Hello,

We make small automation parts and sell them from a catalogue to machine builders, laboratories and small workshops. Our customers keep asking for a very small pneumatic parallel gripper to pick up light turned and moulded parts. Please design one. We expect to sell 1,500 a year.

The two jaws must move together and open by 2.4 mm in all. It has to grip parts from outside and from inside, with 98 N as the sum of both jaws at 7 bar, and carry 0.5 kg held by friction alone. Customers make their own fingers, fixed with M2.5 screws. Most are about 30 mm long, the longest 64 mm. A stroke should take 0.13 s, and it must still move freely at 1.5 bar.

It often rides at the end of a small robot arm, so please keep it under 80 g and within 40 mm along the jaw travel when open, 30 mm deep and 30 mm high. That is without fingers, tube fittings and leads.

It must fit the mounting plates we already sell: four M2.5 screws on 19.05 x 9.525 mm, with two 2 mm dowels 19.05 mm apart, midway between the screw rows. We need this pattern on the top and on the back. Some customers will instead fix it from the front with two M2 screws, also 19.05 mm apart. Air comes through M3 fittings with 3 mm studs, or straight from the mounting plate. The controller has 24 V DC PNP inputs and must be told when the jaws are open and when they are closed. The user sets those points without opening the gripper.

It will see dust, splashes of coolant and 5 to 60 °C. Some users will want to flush the jaw guide with clean air.

We have CNC mills and lathes, grinding, sheet-metal work and an assembly room. Our regular suppliers do castings, mouldings, extrusions, sintered parts, wire erosion, heat treatment and plating.

Regards

# The design

### Getting 98 N from a very small piston

The hard part is force in little room. Each jaw must give 49 N, and with a 64 mm finger that is 49 × 64 = 3,100 N·mm trying to tilt the jaw in its guide. Tilting costs friction, so guide and drive have to be sized together.

I could give each jaw its own piston. With the guide friction worked out below, each needs about 78 N, or 111 mm² at 7 bar before seal drag: two bores of nearly 12 mm. They would still need a pinion to keep the jaws together. One central piston that drives a double wedge between the jaws ties them by its shape and multiplies the force. I take that, double-acting, because the gripper must hold from inside as well.

The mounting dowels limit the bore. They stand 9.525 mm from the axis, so their holes begin 8.525 mm out. A 14.3 mm bore, closed by a cap under a 5/8 in spiral ring, puts the ring groove at 8.27 mm radius. Only 0.25 mm is left between them. At 7 bar the piston pushes 0.7 × 160.6 = 112 N. I allow 15 N for seal drag, which leaves 97 N for opening. On the closing side the 4.94 mm shaft takes away 19 mm², and 84 N remains.

With friction of 0.1, a ramp at 45° to the piston's axis gives the jaws 84 / tan(45° + 5.7°) = 69 N in all, too little even before guide losses. At 25° it gives 84 / tan 30.7° = 141 N, but 64 mm fingers would get only 87 N of that, 11 N short. So I set the ramps at 20°, which gives 84 / tan 25.7° = 174 N. The price is travel. Each jaw needs 1.2 mm plus 0.05 mm lost in the ramps' play, so the piston moves 1.25 / tan 20° = 3.43 mm.

### Jaws that pass each other

If each jaw kept to its own half of the 30 mm body, it would have at most 15 mm of guide. A 64 mm finger would then press on both ends of that guide, and 174 / (1 + 2 × 0.1 × 64/15) = 94 N would be left. So I make each jaw a full T only at its outer end and run a half-width leg inward past the other jaw. About 22 mm of guide then works. With 32 mm fingers the grip is 174 / (1 + 0.2 × 32/22) = 135 N, or about 132 N once the wedge's side friction is counted. With 64 mm fingers it is 174 / 1.58 = 110 N, or about 107 N with the side friction.

The jaw head is 13.4 × 10.25 mm. Beside the wedge's slot its leg is 2.56 mm thick, and the full finger moment there gives 3,136 / (2.56 × 10.25²/6) = 70 N/mm². If one finger alone touches, up to 202 / 1.58 = 128 N acts on it, and the stress is 183 N/mm². Even if the notch at the slot's roots doubles that, hardened O1 tool steel carries it easily, as it yields only above 1,000 N/mm². I choose it so that the sliding faces can be hardened, ground and hard chromed. They run on the hard-anodised body with 0.04 mm of play a side as cut and 0.02 mm when coated.

The wedge has two crossed ribs, one in each jaw's slot. Case-hardened 16MnCr5 gives it hard, ground ramps. The ribs lie side by side and push opposite ways, which tries to twist the wedge about its axis, so its flat sides run 0.04 mm from the slot floors.

### When one finger touches first

The whole piston force then goes through one rib, and the wedge is pushed sideways with 97.4 / tan 25.7° = 202 N. The shaft alone would have to take this as a cantilever from a short hole. I put a second support below: a hardened 2.38 mm pin, pressed into a plate under the wedge, slides in a bore in the shaft and is never less than 3 mm deep in it. Even if the 1.5 mm land under the shaft seal took all 202 N, it would bear 202 / (4.94 × 1.5) = 27 N/mm². The 42CrMo4 plate has two thin wings that close the slot between the jaws. A tongue on each jaw laps them by at least 1.75 mm.

The wedge stops on the guide's roof when closed. The piston stops on the bore floor when open.

### One block for cylinder, guide and mountings

An extruded profile could give the T-slot, but the cylinder and the switch slots run across it. At 1,500 a year I mill the body from 7075-T6 bar and finish the cylinder on the lathe in one chucking, so that bore, cap recess and shaft hole share an axis. Hard anodising gives the wearing surface.

The body is 22.8 mm deep because of the air ports. An M3 stud is 3 mm long and needs a flat hole 3.9 mm deep, and the wall in front of the bore is 4.25 mm. That leaves 0.35 mm in front of the bore, and 0.31 mm between the upper port and the cap's shoulder. Small 1 mm drillings carry the air on into the bore. Each chamber also has a plugged M2 port on top and on the back for air from the mounting plate. A third M3 port opens into the jaw guide for flushing and holds a breather until it is used.

The cap sees 112 N. The ring groove offers π/4 × (16.54² − 15.88²) = 16.8 mm², so it bears 7 N/mm². Piston and cap are turned from aluminium. Piston, cap, shaft and piston screw are sealed by nitrile O-rings. The sliding ones are squeezed 12 to 13%, the still ones 20%.

### Telling the controller

A ring magnet in the piston's underside is read through the aluminium wall by two bought magnetoresistive switches, 10 to 30 V DC, PNP. They slide in two keyhole slots over the full height of the front, and a small screw clamps each one where the user wants it. Their three-wire leads leave forward, on the same side as the tube fittings.

### Putting it together

1. Plug the spare ports and fold the shaft seal into its groove.
2. Lay the wedge between the two jaws and slide all three into the T-slot from the left, where the mouth has a lead-in.
3. Fit the plate with its pin from below.
4. Screw the shaft down into the wedge from above. It centres wedge and plate, and then the plate screws are tightened.
5. Fit piston, piston screw, cap and ring from above, then the finger-thread blanks, breather and switches.

For new piston and cap seals, only the ring, cap, piston screw and piston come out. The shaft seal also needs the shaft unscrewed.

### Check against the brief

- **Opening, 2.4 mm:** met, 1.2 mm a jaw.
- **Grip, 98 N at 7 bar:** met by calculation with 32 mm fingers (132 N), but not shown with 64 mm fingers: their 107 N is only 9% over, on an assumed friction of 0.1. With friction of 0.15, 64 mm fingers get only 84 / tan 28.5° / 1.87 = 83 N, or about 80 N with the side friction, so the grip must be tested with them before release. If it falls short, the ramps must go below 20°, for which 30 − 27.95 = 2.05 mm of height is left. That is enough for 16°, which with friction of 0.15 gives only about 95 N, so the guide may have to be longer too, for which 40 − 34.4 = 5.6 mm of length is left. Against ramps at 25°, which would leave 87 N at 64 mm, the 20° ramps cost 0.75 mm more piston travel. Jaws and bore are each taller by that much, which makes the body 27.3 mm high, and the side load on the wedge is 202 N instead of 164 N.
- **Gripping from inside:** met by calculation. Opening is about 16% stronger than closing, so 64 mm fingers get 107 × 97/84 = 124 N. With friction of 0.15 they get only about 93 N, so this needs the same test and, if short, the same change.
- **Payload, 0.5 kg:** met at 7 bar. With a friction of 0.2 at the fingers, 98 N holds 19.6 N, four times the weight. At the 80 N that 64 mm fingers get with friction of 0.15 in the gripper, it is about 3.3 times.
- **Stroke in 0.13 s:** to be tested. The piston sweeps only 0.55 cm³, so valve and tube will decide.
- **Free motion at 1.5 bar:** to be tested. The closing side has 0.15 × 141 = 21 N against seal drag.
- **Size, 40 × 30 × 30 mm:** met. 34.4 mm with the jaws open, 25.0 mm deep over the breather, 27.95 mm high.
- **Mass, 80 g:** met. My first estimate was 60 g. Adding up the pieces gives about 71 g: body 30, jaws 29, the rest 12.
- **Mounting, M3 fittings, M2.5 finger screws, 24 V PNP, setting from outside:** met. The 19.05 × 9.525 mm pattern with its dowels is on top and back, and two through holes for M2 stand 19.05 mm apart.
- **Signals for open and closed:** to be tested. The magnet moves only 3.43 mm between them.
- **5 to 60 °C:** met by the nitrile seals (good to about 100 °C) and the neodymium magnet (80 °C). The switches are ordered for this range.
- **Dust and splashes:** to be tested. The jaw guide has close gaps and the flushing port, but no seal.
- **1,500 a year:** not shown. Milling and turning suit about 30 a week, but it is not costed; machine hours and cost have to be worked out before release.

Other weak spots remain. There is no spring or lock, so the grip goes when the air goes, and the part can fall. The instructions must say so and call for a pilot-operated check valve with a hand vent in each air line, close to the gripper, and for a 4/2 valve that keeps its position when the current fails. The user fits these in his own air lines. The holding time and the effect on the stroke time and on motion at 1.5 bar have to be tested. The 0.25 mm wall between dowel hole and ring groove needs care in machining. The guide play lets a 64 mm finger's tip move about 0.04/22 × 64 = 0.12 mm before the load takes it up.

design.py (build123d, millimetres) builds the pieces and their assembly, and ends with product, the parts list, where each made piece names the folder of its shop programs. Its other words: bodies: what moves as one, the first standing still; joins: how the copies of a body hold; joints: a tree, each at 0 in the pose drawn; flexible: thin and springy; stops: copies that meet at the end of a range; loops: pins that close a linkage; cables: drawn only; order: each copy with the way it comes from, and how far; show: about six seconds of the product at work; stands: false if it is held, hung or bolted down; mounted: what a wall, door or bench holds; along: threaded on before the wire is fixed; part_of: the larger machine; yearly: how many are made in a year; spec: the ratings, loads, sizes and flows of such a product; drives: what moves each axis; tools: tool points with their payload.

FILE: design.py
"""X: jaw travel, Y: front to back, Z: up the cylinder."""
import math

from build123d import *


# Drive
BORE = 14.3
JAW_TRAVEL = 1.2  # each jaw; 2.4 in all
LOST_MOTION = 0.05  # of each jaw, in the play of its plated ramps
RAMP = 20  # ramps to the piston's axis: 107 N when closing on 64 mm fingers, with friction of 0.1 on ramps, sides and guides
SLOPE = math.tan(math.radians(RAMP))
PISTON_TRAVEL = (JAW_TRAVEL + LOST_MOTION) / SLOPE
PRESSURE = 0.7  # N/mm2, 7 bar
SEAL_DRAG = 15  # N, piston and shaft seals at 7 bar
GRIP = 98  # both jaws together
FINGER_L = 64
STROKE_TIME = 0.13

# Holes and edges
EDGE = 0.15  # broken edge of turned pieces
PITCH = {1.4: 0.3, 1.6: 0.35, 2: 0.4, 2.5: 0.45, 3: 0.5, 4: 0.5}  # M4 is the fine thread
POINT = 140  # drill point
REAM_STOCK = 0.15  # on the diameter
REAM_SHORT = 0.6  # a reamer stops this far above the drill's cone

# Body
WIDTH, HEIGHT = 30, 27.25
DEPTH = 22.8
BASE = 0.7  # the jaw stems stand this far below the body
TOP = BASE + HEIGHT
FRONT, BACK = -DEPTH / 2, DEPTH / 2
CORNER, CORNER_WIDE, CORNER_WIDE_H = 0.35, 1.4, 4.65

# Jaw guide
HEAD_W, HEAD_H, STEM_W = 13.4, 10.25, 8
GUIDE_PLAY = 0.04  # a side; anodising and plating leave 0.02
GUIDE_LEAD = 0.4  # at the left end, where the jaws go in
SHIELD_GAP = 0.2  # between the stem and the neck, and over the bridge plate's wings
GUIDE_W, NECK_W, LIP_H = HEAD_W + 2 * GUIDE_PLAY, STEM_W + 2 * SHIELD_GAP, 2.5
GUIDE_FLOOR = BASE + LIP_H
GUIDE_ROOF = GUIDE_FLOOR + HEAD_H + 2 * GUIDE_PLAY

# Cap recess, for a 5/8 in two-turn spiral ring to MIL-DTL-27426/3
RECESS_D, RECESS_EDGE = 15.88, 0.15
RING_T, RING_WALL = 0.64, 1.14
RING_GROOVE_D, RING_GROOVE_W = 16.54, 0.85  # the ring's own groove, 0.651 x 0.030 to 0.033 in when anodised; it bears 7 N/mm2 at 7 bar
RING_LIP = 0.5  # above the groove
RING_PLAY = 0.2  # under the lip; room for the thickest ring when cap and body are anodised
CAP_TOP = TOP - RING_LIP - RING_PLAY - RING_T
CAP_FLANGE_D, CAP_FLANGE_T = 15.7, 0.4  # lies on a shoulder under the ring
CAP_SEAT = CAP_TOP - CAP_FLANGE_T
BORE_LEAD, LEAD_ANGLE = 0.35, 30  # lead-in for O-rings

# Cap underside
CAP_D, CAP_LAND = 14.18, 0.4  # 0.07 clear when cap and bore are anodised
CAP_NECK = 0.3  # keeps the seal below the bore's lead-in when the air lifts the cap
CAP_SEAL = (12.5, 1)  # O-ring bore and cord
CAP_GROOVE_D, CAP_GROOVE_W = 12.7, 1.3
CAP_H = CAP_FLANGE_T + CAP_NECK + CAP_GROOVE_W + CAP_LAND
CAP_HOLLOW_D, CAP_HOLLOW_H = 7.5, 1  # room for the head of the piston screw

# Piston
PISTON_D, PISTON_LAND, PISTON_GAP = 14.2, 0.6, 0.25  # 0.065 clear when piston and bore are anodised
PISTON_SEAL = (11.5, 1.5)
PISTON_GROOVE_D, PISTON_GROOVE_W = 11.7, 1.9
BOSS_D, BOSS_H = 6.9, 0.3  # centres the magnet, stops on the bore floor and keeps the lower port open
CROWN_D, CROWN_H = 12, 0.3  # set back to keep the upper port open
PISTON_H = BOSS_H + 2 * PISTON_LAND + PISTON_GROOVE_W + CROWN_H
PISTON_Z = CAP_TOP - CAP_H - PISTON_GAP - PISTON_H
BORE_FLOOR = PISTON_Z - PISTON_TRAVEL
MAGNET_OD, MAGNET_ID, MAGNET_T = 10, 7, 1.5  # in the underside, midway between the switches: each sees over 3.4 mT at its own end, under 1.5 at the other
POCKET_D, POCKET_H = 10.2, 1.85
SOCKET_D, SOCKET_H = 5, 1.5
PISTON_SCREW, PISTON_SCREW_L, PISTON_HOLE_D = 3, 5, 3.2
SCREW_SINK_D, SCREW_SINK_H = 7.2, 0.7  # the screw's flange bears round its seal on 10 mm2 or more
SCREW_SEAL = (3, 0.6)
SCREW_SEAT_D, SCREW_SEAT_H = 4.4, 0.48

# Shaft and its seal
SHAFT_HOLE_D, SHAFT_D = 5, 4.94  # 0.035 clear when the hole is anodised
SHAFT_SEAL = (5, 1)
SHAFT_GROOVE_D, SHAFT_GROOVE_W = 6.7, 1.3
SHAFT_LIP = 0.5  # above the groove; the long land below it takes the wedge's side load
SHAFT_GROOVE_Z = BORE_FLOOR - SHAFT_LIP - SHAFT_GROOVE_W / 2
SHAFT_L = PISTON_Z + SOCKET_H - GUIDE_ROOF
STUD, STUD_L, STUD_TIP = 4, 6.3, 0.35
RELIEF_D, RELIEF_W = 3.3, 1.2
SHAFT_THREAD_L = 4.3
DRIVER_W, DRIVER_H = 1, 0.6  # screwdriver slot
PIN_D, PIN_L, PIN_LEAD = 2.38, 9.53, 0.2  # 3/32 x 3/8 in dowel
PIN_BORE_D, PIN_BORE_L = 2.42, 6.7  # reamed, with room for what hardening moves

# Wedge
WEDGE_H, WEDGE_W = 6.5, 8.2
RIB_T = 9.5  # square to the ramps
RIB_SHIFT = SLOPE * WEDGE_H / 2  # of a rib's middle from the axis, at the top face; the wedge is the same either way up
RIB_GAP = 0.15  # of a rib from the middle plane
RIB_TRIM = 0.3  # off the pointed corners
RIB_BEVEL = 0.8  # keeps the ramps and sides clear of the slot's roots, where the grinding ends
RAMP_PLAY = 0.03  # a side, before plating
SIDE_PLAY = 0.04  # before plating; the slots' floors hold the wedge against turning
WEDGE_MOUTH_D = 4.2  # countersinks that lead the shaft in

# Jaw
JAW_FACE = 16
JAW_LOW = GUIDE_FLOOR + GUIDE_PLAY
JAW_HIGH = JAW_LOW + HEAD_H
JAW_MID = JAW_LOW + HEAD_H / 2
FINGER_PITCH = (8.4, 5.6)  # the ground head stands proud as the pilot for a pocket in the finger
FINGER_SCREW = 2.5
FINGER_THREAD_L = 3.5
BLANK_L, BLANK_SUNK = 2.5, 0.15  # set screws keep these threads clean until fingers are fitted
STEM_DOWEL_X, STEM_DOWEL_SLOT, STEM_DOWEL_L = 12.9, 4, 2  # dowel hole in the stem, slotted so that the screws can draw a finger to the face
STEM_ROOT_R = 0.2  # against cracks in the quench

# Jaw inside the body
BLOCK_L, BLOCK_R = 5.2, 1.6  # full T at the outer end
LEG_TIP, LEG_GAP, LEG_LEAD = -10, 0.03, 0.4  # half-width leg that passes the other jaw
FOOT_END, FOOT_TOP, FOOT_ROOT = 3.5, 2.7, 9.5  # the stem ends in a tongue that laps a wing of the bridge plate over the whole stroke
ROOT_R = 0.5  # against cracks in the quench
SLOT_FLOOR = WEDGE_W / 2 + SIDE_PLAY
VENT_W, VENT_H = 1, 0.8  # leads purge air along the leg to the wedge

# Bridge plate that carries the centring pin
PLATE_W, PLATE_L, PLATE_R, PLATE_LEAD, PLATE_PLAY = 6.4, 20.8, 1.6, 0.3, 0.06
WING_SPAN, WING_W, WING_T = 13, NECK_W - 2 * PLATE_PLAY, 0.8  # the wings shut the neck between the jaws
FOOT_LOW = BASE + WING_T + SHIELD_GAP
PLATE_SCREW, PLATE_SCREW_L, PLATE_SCREW_Y, PLATE_THREAD_L = 1.6, 4, 8.3, 3.8
PLATE_HOLE_D, PLATE_SINK_D, PLATE_SINK_H = 1.8, 3.2, 1.7
PIN_SEAT_D = 2.355  # press fit, reamed to H6

MOUNT_PITCH = (19.05, 9.525)
MOUNT, DOWEL = 2.5, 2  # dowel holes are H7, slip fits for ISO 2338 h8 pins
MOUNT_THREAD_L, DOWEL_L = 3.6, 3.4
THROUGH_Z = TOP - 6.35
THROUGH_D, SINK_H = 2.2, 2.2  # ISO 273 fine, for ISO 4762 M2 screws from the front
SINK_D = 4.3  # DIN 74 counterbore, 0.4 over so that a knurled head goes in
BACK_Z, BACK_THREAD_L, BACK_DOWEL_L = TOP - 14.7, 3.5, 3  # the pattern again on the back, below the through holes

# Air
PORT = 3  # for M3 x 0.5 tube fittings: a stud 3 long seats on its own gasket, over 1 clear of the floor
PORT_THREAD_L, PORT_L = 3.15, 3.9  # cut with a bottoming tap
PORT_X, OPEN_PORT_Z, CLOSE_PORT_Z = 1, TOP - 3.3, TOP - 10.7
SPARE, SPARE_THREAD_L, PLUG_L, PLUG_SUNK = 2, 2.75, 2, 0.15  # plugged manifold ports on top; two more at the back
SPARE_X, SPARE_Y = 5.7, 8.5
DUCT_D = 1  # drillings into the bore
OPEN_DUCT_Z = OPEN_PORT_Z - 0.7  # below the cap's seal
CLOSE_DUCT_Z = CLOSE_PORT_Z - 0.2  # below the piston's seal
DUCT_FRONT_L, DUCT_BACK_L, SPARE_BACK_L = 4.85, 8.25, 3.75
PURGE_X, PURGE_Z = 11, BASE + 10.3

# Breather
HEX_AF, HEX_H, HEX_TURN = 4, 1.7, 12
RIM_D, RIM_H, DISC_D, DISC_T = 3.8, 0.25, 2.9, 0.8
DISC_SEAT_D, RIM_LIP = 3.3, 0.1  # the rim is rolled over the disc
WASHER_D, WASHER_T = 4, 0.25
BREATHER_L, BREATHER_BORE = 3.25, 1.5

# Switch slots
KEY_X, KEY_Y, KEY_D = 5.4, FRONT + 1.75, 2.1
KEY_NECK, KEY_MOUTH = 1.5, 3.2
KEY_FOOT_W, KEY_FOOT_H = 2.4, 2.4

# Switches
SWITCH_D, SWITCH_L, SWITCH_EDGE = 2, 9.3, 0.3
SWITCH_Z = (BASE + 17, BASE + 7.95)  # lower ends; each senses a third of its length from its tip: the left one reads closed, the right one open
SWITCH_RIB_W, SWITCH_RIB_H, SWITCH_RIB_OUT = 1.4, 7.2, 2.1
SWITCH_HEAD_W, SWITCH_HEAD_IN, SWITCH_HEAD_OUT = 2.1, 1.35, 3.25
SWITCH_HEAD_H, SWITCH_NOSE_H, SWITCH_HEAD_R = 3.7, 3.2, 0.6
COLLAR_D, COLLAR_L = 2, 0.4
LEAD_D, LEAD_L, LEAD_UP = 1.5, 5.1, 1.4
CLAMP, CLAMP_UP, CLAMP_SLOT = 1.4, 8.2, 0.2
CLAMP_L, CLAMP_TIP_D = 2.3, 0.6  # its tip bears on the back of the slot
SWITCH_Y = KEY_Y - math.sqrt(KEY_D**2 - KEY_NECK**2) / 2 + math.sqrt(SWITCH_D**2 - KEY_NECK**2) / 2  # jacked against the lips
CLAMP_TIP_Y = KEY_Y + math.sqrt(KEY_D**2 - CLAMP_TIP_D**2) / 2

# Screws
CAP_SCREW = {1.6: (3, 1.6, 1.5, 0.9)}  # ISO 4762: head diameter, head height, key, depth of the socket
FLANGE_SCREW = {3: (6.9, 0.7, 5.2, 1.65, 2, 1.1)}  # ISO 7380-2: flange diameter and height, then as above
SET_SCREW = {2: (0.9, 0.8), 2.5: (1.3, 1.2)}  # ISO 4026: key, depth of the socket

SIDES = (-1, 1)
TOP_SCREWS = [(i * MOUNT_PITCH[0] / 2, j * MOUNT_PITCH[1] / 2) for i in SIDES for j in SIDES]
TOP_DOWELS = [(i * MOUNT_PITCH[0] / 2, 0) for i in SIDES]
TOP_PORTS = [(i * SPARE_X, SPARE_Y) for i in SIDES]
PLATE_SCREWS = [(0, j * PLATE_SCREW_Y) for j in SIDES]
THROUGH_HOLES = [(i * MOUNT_PITCH[0] / 2, THROUGH_Z) for i in SIDES]  # x, z from here on
BACK_DOWELS = [(x, BACK_Z + y) for x, y in TOP_DOWELS]
BACK_SCREWS = [(x, BACK_Z + y) for x, y in TOP_SCREWS]
FRONT_PORTS = [(-PORT_X, OPEN_PORT_Z), (PORT_X, CLOSE_PORT_Z)]
FRONT_DUCTS = [(-PORT_X, OPEN_DUCT_Z), (PORT_X, CLOSE_DUCT_Z)]
BACK_PORTS = [(-SPARE_X, OPEN_DUCT_Z), (SPARE_X, CLOSE_DUCT_Z)]
FINGER_SCREWS = [(i * FINGER_PITCH[0] / 2, JAW_MID + j * FINGER_PITCH[1] / 2) for i in SIDES for j in SIDES]  # y, z
UP = (Align.CENTER, Align.CENTER, Align.MIN)
DOWN = (Align.CENTER, Align.CENTER, Align.MAX)


def core(size):
    """Tap drill."""
    return size - PITCH[size]


def core_depth(size, thread):
    """Depth of the tap drill under a blind thread."""
    return thread + 1.6 * PITCH[size]


def cone(d):
    """Height of a drill's point."""
    return d / 2 / math.tan(math.radians(POINT / 2))


def turned(profile):
    """Solid of revolution about Z from (radius, z) corners."""
    with BuildPart() as part:
        with BuildSketch(Plane.XZ) as section:
            Polygon(*profile, align=None)
        revolve(section.sketch, Axis.Z)
    return part.part


def drilled(d, depth):
    """What a drill takes out below z = 0."""
    return turned([(0, 0), (0, -depth - cone(d)), (d / 2, -depth), (d / 2, 0)])


def stepped(d, depth, pilot, pilot_depth):
    return turned([(0, 0), (0, -pilot_depth - cone(pilot)), (pilot / 2, -pilot_depth), (pilot / 2, -depth), (d / 2, -depth), (d / 2, 0)])


def tapped(size, thread, depth=None):
    return stepped(size, thread, core(size), depth or core_depth(size, thread))


def reamed(d, depth):
    return stepped(d, depth, d - REAM_STOCK, depth + REAM_SHORT)


def on_top(points):
    return [Pos(x, y, TOP) for x, y in points]


def on_front(points):
    return [Pos(x, FRONT, z) * Rot(90, 0, 0) for x, z in points]


def on_back(points):
    return [Pos(x, BACK, z) * Rot(-90, 0, 0) for x, z in points]


def on_jaw_face(points):
    return [Pos(JAW_FACE, y, z) * Rot(0, 90, 0) for y, z in points]


def ramp_x(side, down, play=0):
    """x of the outer (1) or inner (-1) ramp of the right jaw's rib, at a depth below the wedge's top."""
    return RIB_SHIFT + side * (RIB_T / 2 + play) / math.cos(math.radians(RAMP)) - down * SLOPE


def rib_outline():
    """x, z of the right jaw's rib, anticlockwise; the wedge's top is z = 0."""
    trim = RIB_TRIM / SLOPE
    nose, heel = ramp_x(1, trim), ramp_x(-1, WEDGE_H - trim)
    return [(ramp_x(-1, 0), 0), (heel, trim - WEDGE_H), (heel, -WEDGE_H), (ramp_x(1, WEDGE_H), -WEDGE_H), (nose, -trim), (nose, 0)]


def slot_outline():
    """x, z of the slanted slot in the right jaw, anticlockwise, running out above and below the leg."""
    trim = RIB_TRIM / SLOPE
    inner, outer = (lambda z, side=side: ramp_x(side, GUIDE_ROOF - z, RAMP_PLAY) for side in SIDES)
    high, low = JAW_HIGH - trim, JAW_LOW + trim
    above, below = JAW_HIGH + 2 * ROOT_R, JAW_LOW - 2 * ROOT_R
    return [(inner(high), above), (inner(high), high), (inner(below), below), (outer(low), below), (outer(low), low), (outer(above), above)]


def cylinder_profile():
    """Radius, z of the cap recess, the bore and the shaft hole, from the top down."""
    recess, groove, bore, hole, gland = (d / 2 for d in (RECESS_D, RING_GROOVE_D, BORE, SHAFT_HOLE_D, SHAFT_GROOVE_D))
    ring_top, ring_low = TOP - RING_LIP, TOP - RING_LIP - RING_GROOVE_W
    gland_top, gland_low = SHAFT_GROOVE_Z + SHAFT_GROOVE_W / 2, SHAFT_GROOVE_Z - SHAFT_GROOVE_W / 2
    return [(recess + RECESS_EDGE, TOP), (recess, TOP - RECESS_EDGE), (recess, ring_top), (groove, ring_top), (groove, ring_low), (recess, ring_low), (recess, CAP_SEAT),
            (bore + BORE_LEAD * math.tan(math.radians(LEAD_ANGLE)), CAP_SEAT), (bore, CAP_SEAT - BORE_LEAD), (bore, BORE_FLOOR),
            (hole + EDGE, BORE_FLOOR), (hole, BORE_FLOOR - EDGE), (hole, gland_top), (gland, gland_top), (gland, gland_low), (hole, gland_low), (hole, GUIDE_ROOF)]


def plate_plan(play=0):
    """Outline of the bridge plate with its wings, or of its seat."""
    with BuildSketch(mode=Mode.PRIVATE) as plan:
        RectangleRounded(PLATE_W + 2 * play, PLATE_L + 2 * play, PLATE_R + play)
        Rectangle(WING_SPAN + 2 * play, WING_W + 2 * play)
        fillet(plan.vertices().sort_by_distance((0, 0, 0))[:4], PLATE_R - play)
    return plan.sketch


def make_body():
    def outline(cut, z):
        with BuildSketch(Plane.XY.offset(z), mode=Mode.PRIVATE) as plan:
            Rectangle(WIDTH, DEPTH)
            chamfer(plan.vertices(), cut)
        return plan.sketch

    wide_low = TOP - CORNER_WIDE_H
    run_out = (CORNER_WIDE - CORNER) * math.cos(math.radians(45))
    flare = (KEY_MOUTH - KEY_NECK) / 2
    lower, waist, upper = outline(CORNER, BASE), outline(CORNER, wide_low - run_out), outline(CORNER_WIDE, wide_low)
    seat = Pos(0, 0, BASE) * plate_plan(PLATE_PLAY)
    cylinder = turned([(0, TOP), (0, GUIDE_ROOF), *cylinder_profile()[::-1]])
    holes = [
        (on_top(TOP_SCREWS), tapped(MOUNT, MOUNT_THREAD_L)),
        (on_top(TOP_DOWELS), reamed(DOWEL, DOWEL_L)),
        *[(on_top([port]), tapped(SPARE, SPARE_THREAD_L, TOP - z)) for port, (_, z) in zip(TOP_PORTS, BACK_PORTS)],
        (on_front(FRONT_DUCTS), drilled(DUCT_D, DUCT_FRONT_L)),
        (on_front(THROUGH_HOLES), stepped(SINK_D, SINK_H, THROUGH_D, DEPTH)),
        (on_back(BACK_DOWELS), reamed(DOWEL, BACK_DOWEL_L)),
        (on_back(BACK_PORTS), tapped(SPARE, SPARE_THREAD_L, SPARE_BACK_L)),
        (on_back(BACK_PORTS), drilled(DUCT_D, DUCT_BACK_L)),
        ([Pos(x, y, GUIDE_FLOOR) * Rot(180, 0, 0) for x, y in PLATE_SCREWS], tapped(PLATE_SCREW, PLATE_THREAD_L)),
    ]
    with BuildPart() as body:
        # Block, with corner chamfers that widen toward the top
        extrude(lower, wide_low - run_out - BASE)
        loft([waist, upper], ruled=True)
        extrude(upper, CORNER_WIDE_H)
        # T-slot for the jaws
        with BuildSketch(Plane.YZ):
            with Locations((0, GUIDE_FLOOR)):
                Rectangle(GUIDE_W, GUIDE_ROOF - GUIDE_FLOOR, align=(Align.CENTER, Align.MIN))
                Rectangle(NECK_W, LIP_H, align=(Align.CENTER, Align.MAX))
        extrude(amount=WIDTH / 2, both=True, mode=Mode.SUBTRACT)
        # Lead-in round its left mouth
        left = body.faces().sort_by(Axis.X)[0]
        chamfer(left.edges().filter_by(lambda edge: abs(edge.center().Y) < GUIDE_W / 2 + GUIDE_LEAD and edge.center().Z < TOP - CORNER_WIDE_H), GUIDE_LEAD)
        # Seat of the bridge plate
        extrude(seat, LIP_H, mode=Mode.SUBTRACT)
        add(cylinder, mode=Mode.SUBTRACT)
        # Keyhole slots for the switches, with a flared mouth and a wider foot
        with BuildSketch(Plane.XY.offset(BASE)):
            with Locations(*[(i * KEY_X, KEY_Y) for i in SIDES]):
                Circle(KEY_D / 2)
                Rectangle(KEY_NECK, KEY_Y - FRONT, align=(Align.CENTER, Align.MAX))
            with Locations(*[(i * KEY_X, FRONT) for i in SIDES]):
                Trapezoid(KEY_MOUTH, flare, 45, align=(Align.CENTER, Align.MIN))
        extrude(amount=HEIGHT, mode=Mode.SUBTRACT)
        with BuildSketch(Plane.XY.offset(BASE)):
            with Locations(*[(i * KEY_X, KEY_Y) for i in SIDES]):
                Circle(KEY_FOOT_W / 2)
                Rectangle(KEY_FOOT_W, KEY_Y - FRONT, align=(Align.CENTER, Align.MAX))
        extrude(amount=KEY_FOOT_H, mode=Mode.SUBTRACT)
        # Front: flat-bottomed air ports, purge port
        with Locations(*on_front(FRONT_PORTS)):
            Cylinder(PORT / 2, PORT_THREAD_L, align=DOWN, mode=Mode.SUBTRACT)
            Cylinder(core(PORT) / 2, PORT_L, align=DOWN, mode=Mode.SUBTRACT)
        with Locations(*on_front([(PURGE_X, PURGE_Z)])):
            Cylinder(PORT / 2, (DEPTH - GUIDE_W) / 2, align=DOWN, mode=Mode.SUBTRACT)
        # Back: flat-bottomed threads, the lower ones in the wall of the T-slot
        with Locations(*on_back(BACK_SCREWS)):
            Cylinder(MOUNT / 2, BACK_THREAD_L, align=DOWN, mode=Mode.SUBTRACT)
            Cylinder(core(MOUNT) / 2, core_depth(MOUNT, BACK_THREAD_L), align=DOWN, mode=Mode.SUBTRACT)
        for places, hole in holes:
            with Locations(*places):
                add(hole, mode=Mode.SUBTRACT)
    return body.part


def make_jaw():
    """The right jaw; the left one is the same piece turned about Z."""
    finger_hole = tapped(FINGER_SCREW, FINGER_THREAD_L)
    with BuildPart() as slot:
        with BuildSketch(Plane.XZ):
            Polygon(*slot_outline(), align=None)
        extrude(amount=-SLOT_FLOOR)
        fillet(slot.edges().group_by(Axis.Y)[-1].filter_by(Axis.X, reverse=True), ROOT_R)
    with BuildPart() as room:
        with BuildSketch(Plane.XZ.offset(-LEG_GAP)) as side:
            with Locations((JAW_FACE - BLOCK_L, FOOT_TOP)):
                Rectangle(WIDTH, HEIGHT, align=(Align.MAX, Align.MIN))
            fillet(side.vertices().group_by(Axis.X)[-1].sort_by(Axis.Y)[0], BLOCK_R)
        extrude(amount=HEAD_W)
        fillet(room.edges().group_by(Axis.Y)[-1], ROOT_R)
    with BuildPart() as jaw:
        # Head, with a lead-in at the tip of the leg
        with BuildSketch(Plane.XZ) as side:
            with Locations((LEG_TIP, JAW_LOW)):
                Rectangle(JAW_FACE - LEG_TIP, HEAD_H, align=Align.MIN)
            chamfer(side.vertices().group_by(Axis.X)[0], LEG_LEAD)
        extrude(amount=HEAD_W / 2, both=True)
        # Stem
        with Locations((FOOT_END, 0, 0)):
            Box(JAW_FACE - FOOT_END, STEM_W, JAW_LOW, align=(Align.MIN, Align.CENTER, Align.MIN))
        shoulder = jaw.faces().filter_by(Plane.XY).sort_by(Axis.Z)[1]
        fillet(shoulder.edges().filter_by_position(Axis.Y, -STEM_W / 2 - STEM_ROOT_R, STEM_W / 2 + STEM_ROOT_R).filter_by_position(Axis.X, 0, JAW_FACE), STEM_ROOT_R)
        # Step over the bridge plate's wing
        with BuildSketch(Plane.XZ) as step:
            with Locations((FOOT_ROOT, FOOT_LOW)):
                Rectangle(FOOT_ROOT, FOOT_LOW, align=Align.MAX)
            fillet(step.vertices().group_by(Axis.X)[-1].sort_by(Axis.Y)[-1], ROOT_R)
        extrude(amount=STEM_W, both=True, mode=Mode.SUBTRACT)
        # Room for the other jaw's leg, and slanted slot for the wedge's rib
        add([room.part, slot.part], mode=Mode.SUBTRACT)
        # Purge channel
        with Locations((0, 0, JAW_HIGH)):
            Box(-LEG_TIP, VENT_W, VENT_H, align=(Align.MAX, Align.MIN, Align.MAX), mode=Mode.SUBTRACT)
        # Slotted dowel hole
        with BuildSketch():
            with Locations((STEM_DOWEL_X, 0)):
                SlotOverall(STEM_DOWEL_SLOT, DOWEL)
        extrude(amount=STEM_DOWEL_L, mode=Mode.SUBTRACT)
        with Locations(*on_jaw_face(FINGER_SCREWS)):
            add(finger_hole, mode=Mode.SUBTRACT)
    return jaw.part


def make_wedge():
    """Two crossed ribs side by side, joined where they overlap"""
    rear = rib_outline()
    front = [(-x, z) for x, z in rear[::-1]]
    mouth = (WEDGE_MOUTH_D - STUD) / 2
    with BuildPart() as rib:
        with BuildSketch(Plane.XZ.offset(-RIB_GAP)):
            Polygon(*rear, align=None)
        extrude(amount=RIB_GAP - WEDGE_W / 2)
        with BuildSketch(Plane((0, 0, -WEDGE_H / 2), x_dir=(1, 0, -SLOPE), z_dir=(SLOPE, 0, 1))) as section:
            Rectangle(RIB_T, WEDGE_W)
            chamfer(section.vertices(), RIB_BEVEL)
        extrude(amount=RIB_T, both=True, mode=Mode.INTERSECT)
    with BuildPart() as wedge:
        with PolarLocations(0, 2):
            add(rib.part)
        with BuildSketch(Plane.XZ):
            Polygon(*rear, align=None)
            Polygon(*front, align=None, mode=Mode.INTERSECT)
        extrude(amount=RIB_GAP, both=True)
        Cylinder(STUD / 2, WEDGE_H, align=DOWN, mode=Mode.SUBTRACT)
        chamfer(wedge.edges().filter_by(GeomType.CIRCLE), mouth)
    return wedge.part


def shaft_profile():
    """Radius, z of the shaft's outside from the stud's tip up; the shoulder is z = 0."""
    stud, relief, r = STUD / 2, RELIEF_D / 2, SHAFT_D / 2
    lead = EDGE / math.tan(math.radians(LEAD_ANGLE))
    return [(stud - STUD_TIP, -STUD_L), (stud, STUD_TIP - STUD_L), (stud, -RELIEF_W), (relief, -RELIEF_W), (relief, 0),
            (r - EDGE, 0), (r, lead), (r, SHAFT_L - EDGE), (r - EDGE, SHAFT_L)]


def make_shaft():
    """Screwed into the wedge and bored for the centring pin"""
    blank = turned([(0, -STUD_L), *shaft_profile(), (0, SHAFT_L)])
    screw_hole, pin_bore = tapped(PISTON_SCREW, SHAFT_THREAD_L), reamed(PIN_BORE_D, PIN_BORE_L)
    with BuildPart() as shaft:
        add(blank)
        with Locations((0, 0, SHAFT_L)):
            add(screw_hole, mode=Mode.SUBTRACT)
            Box(SHAFT_HOLE_D, DRIVER_W, DRIVER_H, align=DOWN, mode=Mode.SUBTRACT)
        with Locations(Pos(0, 0, -STUD_L) * Rot(180, 0, 0)):
            add(pin_bore, mode=Mode.SUBTRACT)
            Cone(PIN_BORE_D / 2, PIN_BORE_D / 2 + EDGE, EDGE, align=DOWN, mode=Mode.SUBTRACT)
    return shaft.part


def make_piston():
    """Underside at z = 0"""
    r, groove = PISTON_D / 2, BOSS_H + PISTON_LAND
    deck = PISTON_H - CROWN_H
    with BuildPart() as piston:
        with BuildSketch(Plane.XZ):
            Polygon((0, 0), (BOSS_D / 2, 0), (BOSS_D / 2, BOSS_H), (r - EDGE, BOSS_H), (r, BOSS_H + EDGE), (r, deck - EDGE), (r - EDGE, deck),
                    (CROWN_D / 2, deck), (CROWN_D / 2, PISTON_H), (0, PISTON_H), align=None)
            with Locations((PISTON_GROOVE_D / 2, groove)):
                Rectangle(r, PISTON_GROOVE_W, align=Align.MIN, mode=Mode.SUBTRACT)
            with Locations((BOSS_D / 2, 0)):
                Rectangle((POCKET_D - BOSS_D) / 2, POCKET_H, align=Align.MIN, mode=Mode.SUBTRACT)
        revolve(axis=Axis.Z)
        Cylinder(SOCKET_D / 2, SOCKET_H, align=UP, mode=Mode.SUBTRACT)
        Cone(SOCKET_D / 2 + EDGE, SOCKET_D / 2, EDGE, align=UP, mode=Mode.SUBTRACT)
        with Locations((0, 0, PISTON_H)):
            Cylinder(SCREW_SINK_D / 2, SCREW_SINK_H, align=DOWN, mode=Mode.SUBTRACT)
            Cylinder(SCREW_SEAT_D / 2, SCREW_SINK_H + SCREW_SEAT_H, align=DOWN, mode=Mode.SUBTRACT)
            Cylinder(PISTON_HOLE_D / 2, PISTON_H, align=DOWN, mode=Mode.SUBTRACT)
    return piston.part


def make_cap():
    """Top face at z = 0."""
    r = CAP_D / 2
    with BuildPart() as cap:
        with BuildSketch(Plane.XZ):
            Polygon((0, 0), (0, -CAP_H), (r - EDGE, -CAP_H), (r, EDGE - CAP_H), (r, -CAP_FLANGE_T), (CAP_FLANGE_D / 2, -CAP_FLANGE_T), (CAP_FLANGE_D / 2, 0), align=None)
            with Locations((CAP_GROOVE_D / 2, -CAP_FLANGE_T - CAP_NECK)):
                Rectangle(r, CAP_GROOVE_W, align=(Align.MIN, Align.MAX), mode=Mode.SUBTRACT)
        revolve(axis=Axis.Z)
        with Locations((0, 0, -CAP_H)):
            Cylinder(CAP_HOLLOW_D / 2, CAP_HOLLOW_H, align=UP, mode=Mode.SUBTRACT)
    return cap.part


def make_bridge_plate():
    """Underside at z = 0"""
    wings = plate_plan()
    with BuildPart() as plate:
        with BuildSketch():
            RectangleRounded(PLATE_W, PLATE_L, PLATE_R)
        extrude(amount=LIP_H)
        chamfer(plate.faces().sort_by(Axis.Z)[-1].edges(), PLATE_LEAD)
        extrude(wings, WING_T)
        Cylinder(PIN_SEAT_D / 2, LIP_H, align=UP, mode=Mode.SUBTRACT)
        with Locations(*PLATE_SCREWS):
            Cylinder(PLATE_HOLE_D / 2, LIP_H, align=UP, mode=Mode.SUBTRACT)
            Cylinder(PLATE_SINK_D / 2, PLATE_SINK_H, align=UP, mode=Mode.SUBTRACT)
    return plate.part


def make_centring_pin():
    """ASME B18.8.2 dowel"""
    with BuildPart() as pin:
        Cylinder(PIN_D / 2, PIN_L, align=UP)
        chamfer(pin.edges().filter_by(GeomType.CIRCLE), PIN_LEAD)
    return pin.part


def make_magnet():
    """Axial ring that the switches read"""
    with BuildPart() as magnet:
        Cylinder(MAGNET_OD / 2, MAGNET_T, align=UP)
        Cylinder(MAGNET_ID / 2, MAGNET_T, align=UP, mode=Mode.SUBTRACT)
        fillet(magnet.edges().filter_by(GeomType.CIRCLE), EDGE)
    return magnet.part


def make_o_ring(bore, cord):
    with BuildPart() as ring:
        Torus((bore + cord) / 2, cord / 2)
    return ring.part


def make_cap_screw(size, length):
    head_d, head_h, key, socket = CAP_SCREW[size]
    with BuildPart() as screw:
        Cylinder(head_d / 2, head_h, align=UP)
        Cylinder(size / 2, length, align=DOWN)
        ends = screw.edges().filter_by(GeomType.CIRCLE).sort_by(Axis.Z)
        chamfer([ends[0], ends[-1]], size / 10)
        with BuildSketch(Plane.XY.offset(head_h)):
            RegularPolygon(key / 2, 6, major_radius=False)
        extrude(amount=-socket, mode=Mode.SUBTRACT)
    return screw.part


def make_flange_screw(size, length):
    flange_d, flange_h, head_d, head_h, key, socket = FLANGE_SCREW[size]
    tip = size / 10
    with BuildPart() as screw:
        with BuildSketch(Plane.XZ):
            with BuildLine():
                Polyline((0.65 * key, head_h), (0, head_h), (0, -length), (size / 2 - tip, -length), (size / 2, tip - length), (size / 2, 0),
                         (flange_d / 2, 0), (flange_d / 2, flange_h), (head_d / 2, flange_h))
                RadiusArc((0.65 * key, head_h), (head_d / 2, flange_h), size)
            make_face()
        revolve(axis=Axis.Z)
        with BuildSketch(Plane.XY.offset(head_h)):
            RegularPolygon(key / 2, 6, major_radius=False)
        extrude(amount=-socket, mode=Mode.SUBTRACT)
    return screw.part


def make_set_screw(size, length):
    key, socket = SET_SCREW[size]
    with BuildPart() as screw:
        Cylinder(size / 2, length, align=DOWN)
        chamfer(screw.edges().sort_by(Axis.Z)[0], 0.6 * PITCH[size])
        with BuildSketch():
            RegularPolygon(key / 2, 6, major_radius=False)
        extrude(amount=-socket, mode=Mode.SUBTRACT)
    return screw.part


def make_retaining_ring():
    """Two flat turns that cross over toward -Y."""
    parting, crossover, end_gap = 0.03, 20, 10
    turn = (RING_T - parting) / 2
    sectors = [(0, turn, -90 - crossover / 2, 360 - end_gap), (RING_T - turn, turn, -90 + crossover / 2 + end_gap, 360 - end_gap), (turn, parting, -90 - crossover / 2, crossover)]
    with BuildPart() as ring:
        for z, height, start, arc in sectors:
            with BuildSketch(Plane.XZ.rotated((0, 0, start))):
                with Locations((RING_GROOVE_D / 2 - RING_WALL, z)):
                    Rectangle(RING_WALL, height, align=Align.MIN)
            revolve(axis=Axis.Z, revolution_arc=arc)
    return ring.part


def make_breather():
    """The seat of the hexagon is z = 0."""
    corner = HEX_AF / 2 / math.cos(math.radians(30))
    bevel = corner - HEX_AF / 2
    crown = turned([(0, 0), (corner, 0), (corner, HEX_H - bevel), (HEX_AF / 2, HEX_H), (RIM_D / 2, HEX_H), (RIM_D / 2, HEX_H + RIM_H - RIM_LIP), (RIM_D / 2 - RIM_LIP, HEX_H + RIM_H), (0, HEX_H + RIM_H)])
    with BuildPart() as breather:
        with BuildSketch():
            RegularPolygon(corner, 6)
        extrude(amount=HEX_H + RIM_H)
        add(crown, mode=Mode.INTERSECT)
        Cylinder(PORT / 2, BREATHER_L, align=DOWN)
        with Locations((0, 0, HEX_H + RIM_H)):
            Cylinder(DISC_D / 2, DISC_T, align=DOWN, mode=Mode.SUBTRACT)
            Cylinder(BREATHER_BORE / 2, HEX_H + RIM_H + BREATHER_L, align=DOWN, mode=Mode.SUBTRACT)
        with Locations((0, 0, HEX_H + RIM_H - RIM_LIP)):
            Cylinder(DISC_SEAT_D / 2, DISC_T - RIM_LIP, align=DOWN, mode=Mode.SUBTRACT)
    return breather.part


def make_breather_disc():
    with BuildPart() as disc:
        Cylinder(DISC_D / 2, DISC_T, align=DOWN)
        with Locations((0, 0, -RIM_LIP)):
            Cylinder(DISC_SEAT_D / 2, DISC_T - RIM_LIP, align=DOWN)
    return disc.part


def make_breather_washer():
    with BuildPart() as washer:
        Cylinder(WASHER_D / 2, WASHER_T, align=DOWN)
        Cylinder(PORT / 2, WASHER_T, align=DOWN, mode=Mode.SUBTRACT)
    return washer.part


def make_switch():
    """The barrel stands on z = 0; the lead leaves toward -Y."""
    with BuildPart() as switch:
        # Head that takes the lead
        with BuildSketch(Plane.YZ) as side:
            Polygon((-SWITCH_HEAD_OUT, 0), (-SWITCH_HEAD_IN, 0), (-SWITCH_HEAD_IN, SWITCH_HEAD_H), (-SWITCH_RIB_OUT, SWITCH_HEAD_H), (-SWITCH_HEAD_OUT, SWITCH_NOSE_H), align=None)
            fillet(side.vertices().group_by(Axis.X)[0].sort_by(Axis.Y)[-1], SWITCH_HEAD_R)
        extrude(amount=SWITCH_HEAD_W / 2, both=True)
        with BuildSketch(Plane.XZ) as front:
            Rectangle(SWITCH_HEAD_W, SWITCH_HEAD_H, align=(Align.CENTER, Align.MIN))
            fillet(front.vertices().group_by(Axis.Y)[-1], SWITCH_HEAD_R)
        extrude(amount=SWITCH_HEAD_OUT, mode=Mode.INTERSECT)
        with Locations(Pos(0, -SWITCH_HEAD_OUT, LEAD_UP) * Rot(90, 0, 0)):
            Cylinder(COLLAR_D / 2, COLLAR_L, align=UP)
        # Barrel in the keyhole, and the rib that passes its neck
        Cylinder(SWITCH_D / 2, SWITCH_L, align=UP)
        fillet(switch.edges().sort_by(Axis.Z)[-1], SWITCH_EDGE)
        with BuildSketch() as rib:
            Rectangle(SWITCH_RIB_W, SWITCH_RIB_OUT, align=(Align.CENTER, Align.MAX))
            fillet(rib.vertices().group_by(Axis.Y)[0], SWITCH_EDGE)
        extrude(amount=SWITCH_RIB_H)
        with Locations(Pos(0, 0, CLAMP_UP) * Rot(90, 0, 0)):
            Cylinder(CLAMP / 2, 2 * SWITCH_D, mode=Mode.SUBTRACT)
    return switch.part


def make_switch_screw():
    """Slotted set screw; its tip is z = 0."""
    point = (CLAMP - CLAMP_TIP_D) / 2
    with BuildPart() as screw:
        Cylinder(CLAMP / 2, CLAMP_L, align=UP)
        chamfer(screw.edges().sort_by(Axis.Z)[0], point)
        with Locations((0, 0, CLAMP_L)):
            Box(CLAMP, CLAMP_SLOT, 2 * CLAMP_SLOT, align=DOWN, mode=Mode.SUBTRACT)
    return screw.part


SCREW_Z = PISTON_Z + PISTON_H - SCREW_SINK_H
BREATHER_AT = Pos(PURGE_X, FRONT - WASHER_T, PURGE_Z) * Rot(90, 0, 0) * Rot(0, 0, HEX_TURN)
SWITCHES = [(i * KEY_X, z) for i, z in zip(SIDES, SWITCH_Z)]

if __name__ == "__main__":
    jaw, switch, switch_screw = make_jaw(), make_switch(), make_switch_screw()
    plug, blank = make_set_screw(SPARE, PLUG_L), make_set_screw(FINGER_SCREW, BLANK_L)
    plate_screw = make_cap_screw(PLATE_SCREW, PLATE_SCREW_L)
    assembly = Compound(children=[
        Location() * make_body(),  # Body-1
        Location() * jaw,  # Jaw-1
        Rot(0, 0, 180) * jaw,  # Jaw-2
        *[Rot(0, 0, turn) * place * Pos(0, 0, -BLANK_SUNK) * blank for turn in (0, 180) for place in on_jaw_face(FINGER_SCREWS)],  # Jaw screw
        Pos(0, 0, GUIDE_ROOF) * make_wedge(),  # Wedge-1
        Pos(0, 0, GUIDE_ROOF) * make_shaft(),  # Shaft-1
        Pos(0, 0, SHAFT_GROOVE_Z) * make_o_ring(*SHAFT_SEAL),  # Shaft seal-1
        Pos(0, 0, PISTON_Z) * make_piston(),  # Piston-1
        Pos(0, 0, PISTON_Z + BOSS_H + PISTON_LAND + PISTON_GROOVE_W / 2) * make_o_ring(*PISTON_SEAL),  # Piston seal-1
        Pos(0, 0, PISTON_Z + POCKET_H - MAGNET_T) * make_magnet(),  # Magnet-1
        Pos(0, 0, SCREW_Z - SCREW_SEAT_H / 2) * make_o_ring(*SCREW_SEAL),  # Screw seal-1
        Pos(0, 0, SCREW_Z) * make_flange_screw(PISTON_SCREW, PISTON_SCREW_L),  # Piston screw-1
        Pos(0, 0, CAP_TOP) * make_cap(),  # Cap-1
        Pos(0, 0, CAP_SEAT - CAP_NECK - CAP_GROOVE_W / 2) * make_o_ring(*CAP_SEAL),  # Cap seal-1
        Pos(0, 0, CAP_TOP) * make_retaining_ring(),  # Retaining ring-1
        Pos(0, 0, BASE) * make_bridge_plate(),  # Bridge plate-1
        Pos(0, 0, BASE) * make_centring_pin(),  # Centring pin-1
        *[Pos(x, y, BASE + PLATE_SINK_H) * Rot(180, 0, 0) * plate_screw for x, y in PLATE_SCREWS],  # Plate screw
        *[place * Pos(0, 0, -PLUG_SUNK) * plug for place in on_top(TOP_PORTS) + on_back(BACK_PORTS)],  # Port plug
        BREATHER_AT * make_breather(),  # Breather-1
        BREATHER_AT * Pos(0, 0, HEX_H + RIM_H) * make_breather_disc(),  # Breather disc-1
        BREATHER_AT * make_breather_washer(),  # Breather washer-1
        *[Pos(x, SWITCH_Y, z) * switch for x, z in SWITCHES],  # Switch
        *[Pos(x, CLAMP_TIP_Y, z + CLAMP_UP) * Rot(90, 0, 0) * switch_screw for x, z in SWITCHES],  # Switch screw
    ])


def thread(male, size, start, end):
    return {"male": male, "d": size, "pitch": PITCH[size], "from": start, "to": end}


def o_ring(size):
    return {"bought": f"ORING {size[0]}x{size[1]}", "material": "rubber NBR", "finish": "black rubber"}


OLIVE = "#828342 anodised aluminium"
DARK_STEEL = "#555553 steel"
JAW_SCREWS = [f"Jaw screw-{n + 1}" for n in range(2 * len(FINGER_SCREWS))]
BREATHER = "sintered breather M3, hexagon 4, with sealing washer"
SWITCH = "magnetoresistive slot switch 10-30 V DC PNP with clamp screw and 3-wire lead, for 5 to 60 C"
PUSH = PRESSURE * math.pi / 4 * BORE**2 - SEAL_DRAG
PULL = PRESSURE * math.pi / 4 * (BORE**2 - SHAFT_D**2) - SEAL_DRAG
LEAD_Y = SWITCH_Y - SWITCH_HEAD_OUT - COLLAR_L

product = {
    "name": "Double-wedge pneumatic parallel gripper, 14.3 bore, 2.4 stroke",
    "yearly": 1500,
    "pieces": {
        "Body": {"folder": "body", "material": "aluminium 7075-T6", "finish": OLIVE},
        "Jaw": {"folder": "jaw", "material": "tool steel O1", "finish": "#c3cbd0 satin chrome"},
        "Wedge": {"folder": "wedge", "material": "case-hardening steel 16MnCr5", "finish": "blackened steel", "threads": [thread(False, STUD, [0, 0, 0], [0, 0, -WEDGE_H])]},
        "Shaft": {"folder": "shaft", "material": "stainless steel 420", "finish": "stainless steel", "threads": [thread(True, STUD, [0, 0, -RELIEF_W], [0, 0, -STUD_L])]},
        "Piston": {"folder": "piston", "material": "aluminium 6061-T6", "finish": "anodised aluminium"},
        "Cap": {"folder": "cap", "material": "aluminium 7075-T6", "finish": OLIVE},
        "Bridge plate": {"folder": "bridge_plate", "material": "alloy steel 42CrMo4", "finish": "blackened steel"},
        "Centring pin": {"bought": "hardened dowel pin 3/32 x 3/8 in, steel, ASME B18.8.2", "material": "hardened steel, 60 HRC", "finish": "ground steel", "grams": 0.3},
        "Magnet": {"bought": f"ring magnet {MAGNET_OD} x {MAGNET_ID} x {MAGNET_T}, magnetised along, neodymium", "material": "neodymium magnet", "finish": "nickel", "grams": 0.45},
        "Piston seal": o_ring(PISTON_SEAL),
        "Cap seal": o_ring(CAP_SEAL),
        "Shaft seal": o_ring(SHAFT_SEAL),
        "Screw seal": o_ring(SCREW_SEAL),
        "Piston screw": {"bought": f"flanged button head socket screw M{PISTON_SCREW} x {PISTON_SCREW_L}, A2, ISO 7380-2", "material": "stainless steel 304", "finish": "stainless steel", "grams": 0.55,
                         "threads": [thread(True, PISTON_SCREW, [0, 0, 0], [0, 0, -PISTON_SCREW_L])]},
        "Plate screw": {"bought": f"ISO4762 M{PLATE_SCREW}x{PLATE_SCREW_L}", "finish": "blackened steel"},
        "Port plug": {"bought": f"ISO4026 M{SPARE}x{PLUG_L}", "finish": DARK_STEEL},
        "Jaw screw": {"bought": f"ISO4026 M{FINGER_SCREW}x{BLANK_L}", "finish": DARK_STEEL},
        "Retaining ring": {"bought": "internal spiral retaining ring 5/8 x 0.025 in, two turns, MIL-DTL-27426/3", "material": "stainless spring steel 301", "finish": "stainless steel", "grams": 0.26, "flexible": True},
        "Breather": {"bought": BREATHER, "material": "brass", "finish": "#e3a21f brass", "grams": 0.25, "threads": [thread(True, PORT, [0, 0, 0], [0, 0, -BREATHER_L])]},
        "Breather disc": {"bought": BREATHER, "material": "sintered bronze", "finish": "#828343 sintered bronze", "grams": 0.03},
        "Breather washer": {"bought": BREATHER, "material": "PA6", "finish": "black plastic", "grams": 0.01},
        "Switch": {"bought": SWITCH, "material": "PA6", "finish": "black plastic", "grams": 0.1, "threads": [thread(False, CLAMP, [0, -SWITCH_D / 2, CLAMP_UP], [0, SWITCH_D / 2, CLAMP_UP])]},
        "Switch screw": {"bought": SWITCH, "material": "stainless steel 304", "finish": "stainless steel", "grams": 0.03, "threads": [thread(True, CLAMP, [0, 0, 0], [0, 0, CLAMP_L])]},
    },
    "bodies": {
        "housing": ["Body-1"],
        "piston": ["Piston-1", "Piston seal-1", "Magnet-1", "Screw seal-1", "Piston screw-1", "Shaft-1", "Wedge-1"],
        "right jaw": ["Jaw-1", *JAW_SCREWS[:4]],
        "left jaw": ["Jaw-2", *JAW_SCREWS[4:]],
    },
    "joins": [
        ["Centring pin-1", "Bridge plate-1", "press"],
        ["Magnet-1", "Piston-1", "glue"],
        ["Retaining ring-1", "Body-1", "snap"],
    ],
    "joints": [
        {"name": "piston", "type": "slide", "on": "housing", "moves": "piston", "at": [0, 0, PISTON_Z], "axis": [0, 0, -1], "range": [0, PISTON_TRAVEL]},
        {"name": "right jaw", "type": "slide", "on": "housing", "moves": "right jaw", "at": [JAW_FACE, 0, JAW_MID], "axis": [1, 0, 0], "range": [0, JAW_TRAVEL + LOST_MOTION]},
        {"name": "left jaw", "type": "slide", "on": "housing", "moves": "left jaw", "at": [-JAW_FACE, 0, JAW_MID], "axis": [-1, 0, 0], "range": [0, JAW_TRAVEL + LOST_MOTION]},
    ],
    "stops": [
        {"joint": "piston", "at": 0, "between": ["Wedge-1", "Body-1"]},
        {"joint": "piston", "at": PISTON_TRAVEL, "between": ["Piston-1", "Body-1"]},
    ],
    "loops": [
        {"between": [name, "piston"], "type": "slot", "at": [0, i * WEDGE_W / 4, GUIDE_ROOF - WEDGE_H / 2], "axis": [0, 1, 0], "along": [i * SLOPE, 0, 1]}
        for name, i in (("right jaw", 1), ("left jaw", -1))
    ],
    # A cylinder has no peak: rated is its closing force and peak its opening force, both at 7 bar less the seals' drag
    "drives": [{"joint": "piston", "by": ["Body-1", "Piston-1"], "rated": round(PULL), "peak": round(PUSH), "speed": round(PISTON_TRAVEL / STROKE_TIME)}],
    "tools": [{"on": "Jaw-1", "at": [JAW_FACE, 0, JAW_MID], "payload_kg": 0.5}],
    # Air: 1.5 to 7 bar from an outside 4/2 valve that keeps its position without current, through a pilot-operated check valve with a hand vent in each line; the upper ports open the jaws, the lower ones close them. Stopping is left to that valve.
    # Switches: 10 to 30 V DC, 10 mA each, from the controller; each lead carries plus, minus and the PNP output to one input.
    "cables": [
        {"d": LEAD_D, "finish": "#3a3a38 rubber", "through": [["housing", [x, LEAD_Y, z + LEAD_UP], [0, -1, 0]], ["housing", [x, LEAD_Y - LEAD_L, z + LEAD_UP], [0, -1, 0]]]}
        for x, z in SWITCHES
    ],
    # Seals, ramps and guides are greased, and the port plugs take sealant. Shaft and piston screw are tightened to 0.4 N m.
    # They and the plate screws take medium thread locker, the jaw screws a weak one. The jaws are pushed in until both stand equally proud;
    # the pin then catches the wedge, and the shaft centres wedge and plate before the plate is screwed down.
    "order": [
        {"put": ["Body-1"]},
        {"put": ["Port plug-1", "Port plug-2"], "from": [0, 0, 1], "travel": 6},
        {"put": ["Port plug-3", "Port plug-4"], "from": [0, 1, 0], "travel": 6},
        {"put": ["Shaft seal-1"], "from": [0, 0, 1], "travel": 16},
        {"group": "jaws", "steps": [
            {"put": ["Jaw-1"]},
            {"put": ["Wedge-1"], "from": [0, -1, 0], "travel": 14},
            {"put": ["Jaw-2"], "from": [0, -1, 0], "travel": 16},
        ]},
        {"put": ["@jaws"], "from": [-1, 0, 0], "travel": 36},
        {"group": "bridge", "steps": [
            {"put": ["Bridge plate-1"]},
            {"put": ["Centring pin-1"], "from": [0, 0, 1], "travel": 6},
        ]},
        {"put": ["@bridge"], "from": [0, 0, -1], "travel": 12},
        {"put": ["Shaft-1"], "from": [0, 0, 1], "travel": 24},
        {"put": ["Plate screw-1", "Plate screw-2"], "from": [0, 0, -1], "travel": 10},
        {"group": "piston", "steps": [
            {"put": ["Piston-1"]},
            {"put": ["Magnet-1"], "from": [0, 0, -1], "travel": 6},
            {"put": ["Screw seal-1"], "from": [0, 0, 1], "travel": 6},
            {"put": ["Piston seal-1"], "from": [0, 0, 1], "travel": 6},
        ]},
        {"put": ["@piston"], "from": [0, 0, 1], "travel": 14},
        {"put": ["Piston screw-1"], "from": [0, 0, 1], "travel": 14},
        {"group": "cap", "steps": [
            {"put": ["Cap-1"]},
            {"put": ["Cap seal-1"], "from": [0, 0, -1], "travel": 5},
        ]},
        {"put": ["@cap"], "from": [0, 0, 1], "travel": 8},
        {"put": ["Retaining ring-1"], "from": [0, 0, 1], "travel": 6},
        {"put": JAW_SCREWS[:4], "from": [1, 0, 0], "travel": 6},
        {"put": JAW_SCREWS[4:], "from": [-1, 0, 0], "travel": 6},
        {"put": ["Breather-1", "Breather disc-1", "Breather washer-1"], "from": [0, -1, 0], "travel": 8},
        {"put": ["Switch-1", "Switch screw-1"], "from": [0, 0, 1], "travel": 14},
        {"put": ["Switch-2", "Switch screw-2"], "from": [0, 0, 1], "travel": 22},
    ],
    "show": [{"move": {"piston": at}, "seconds": 1} for at in 3 * (PISTON_TRAVEL, 0)],
    "stands": False,
    "mounted": ["Body-1"],
    "part_of": "robot arm",
    "spec": {
        "size": [2 * JAW_FACE, None, TOP],
        "grams": 71,
        "mates": [["Body-1", f"M{PORT}"], ["Body-1", f"M{MOUNT}"], ["Jaw-1", f"M{FINGER_SCREW}"]],
        "work": [{"drive": "piston", "by": "fluid", "out": jaw_joint, "travel": JAW_TRAVEL, "newtons": GRIP / 2, "rated": round(PULL / 2)} for jaw_joint in ("right jaw", "left jaw")],  # each jaw has half of the piston's force
        "flows": [
            {"of": "air", "bar": 10 * PRESSURE, "in": [x, FRONT + PORT_L / 2, z], "out": [0, CROWN_D / 2 + EDGE, chamber], "bore": DUCT_D / 2}
            for (x, z), chamber in zip(FRONT_PORTS, (PISTON_Z + PISTON_H, BORE_FLOOR + BOSS_H))
        ],
        "loads": [{"in": "Body-1", "bar": 10 * PRESSURE}, *[{"on": f"Jaw-{n}", "newtons": GRIP / 2, "way": [i, 0, 0], "at": [i * JAW_FACE, 0, JAW_MID - FINGER_L]} for n, i in ((1, 1), (2, -1))]],
    },
}
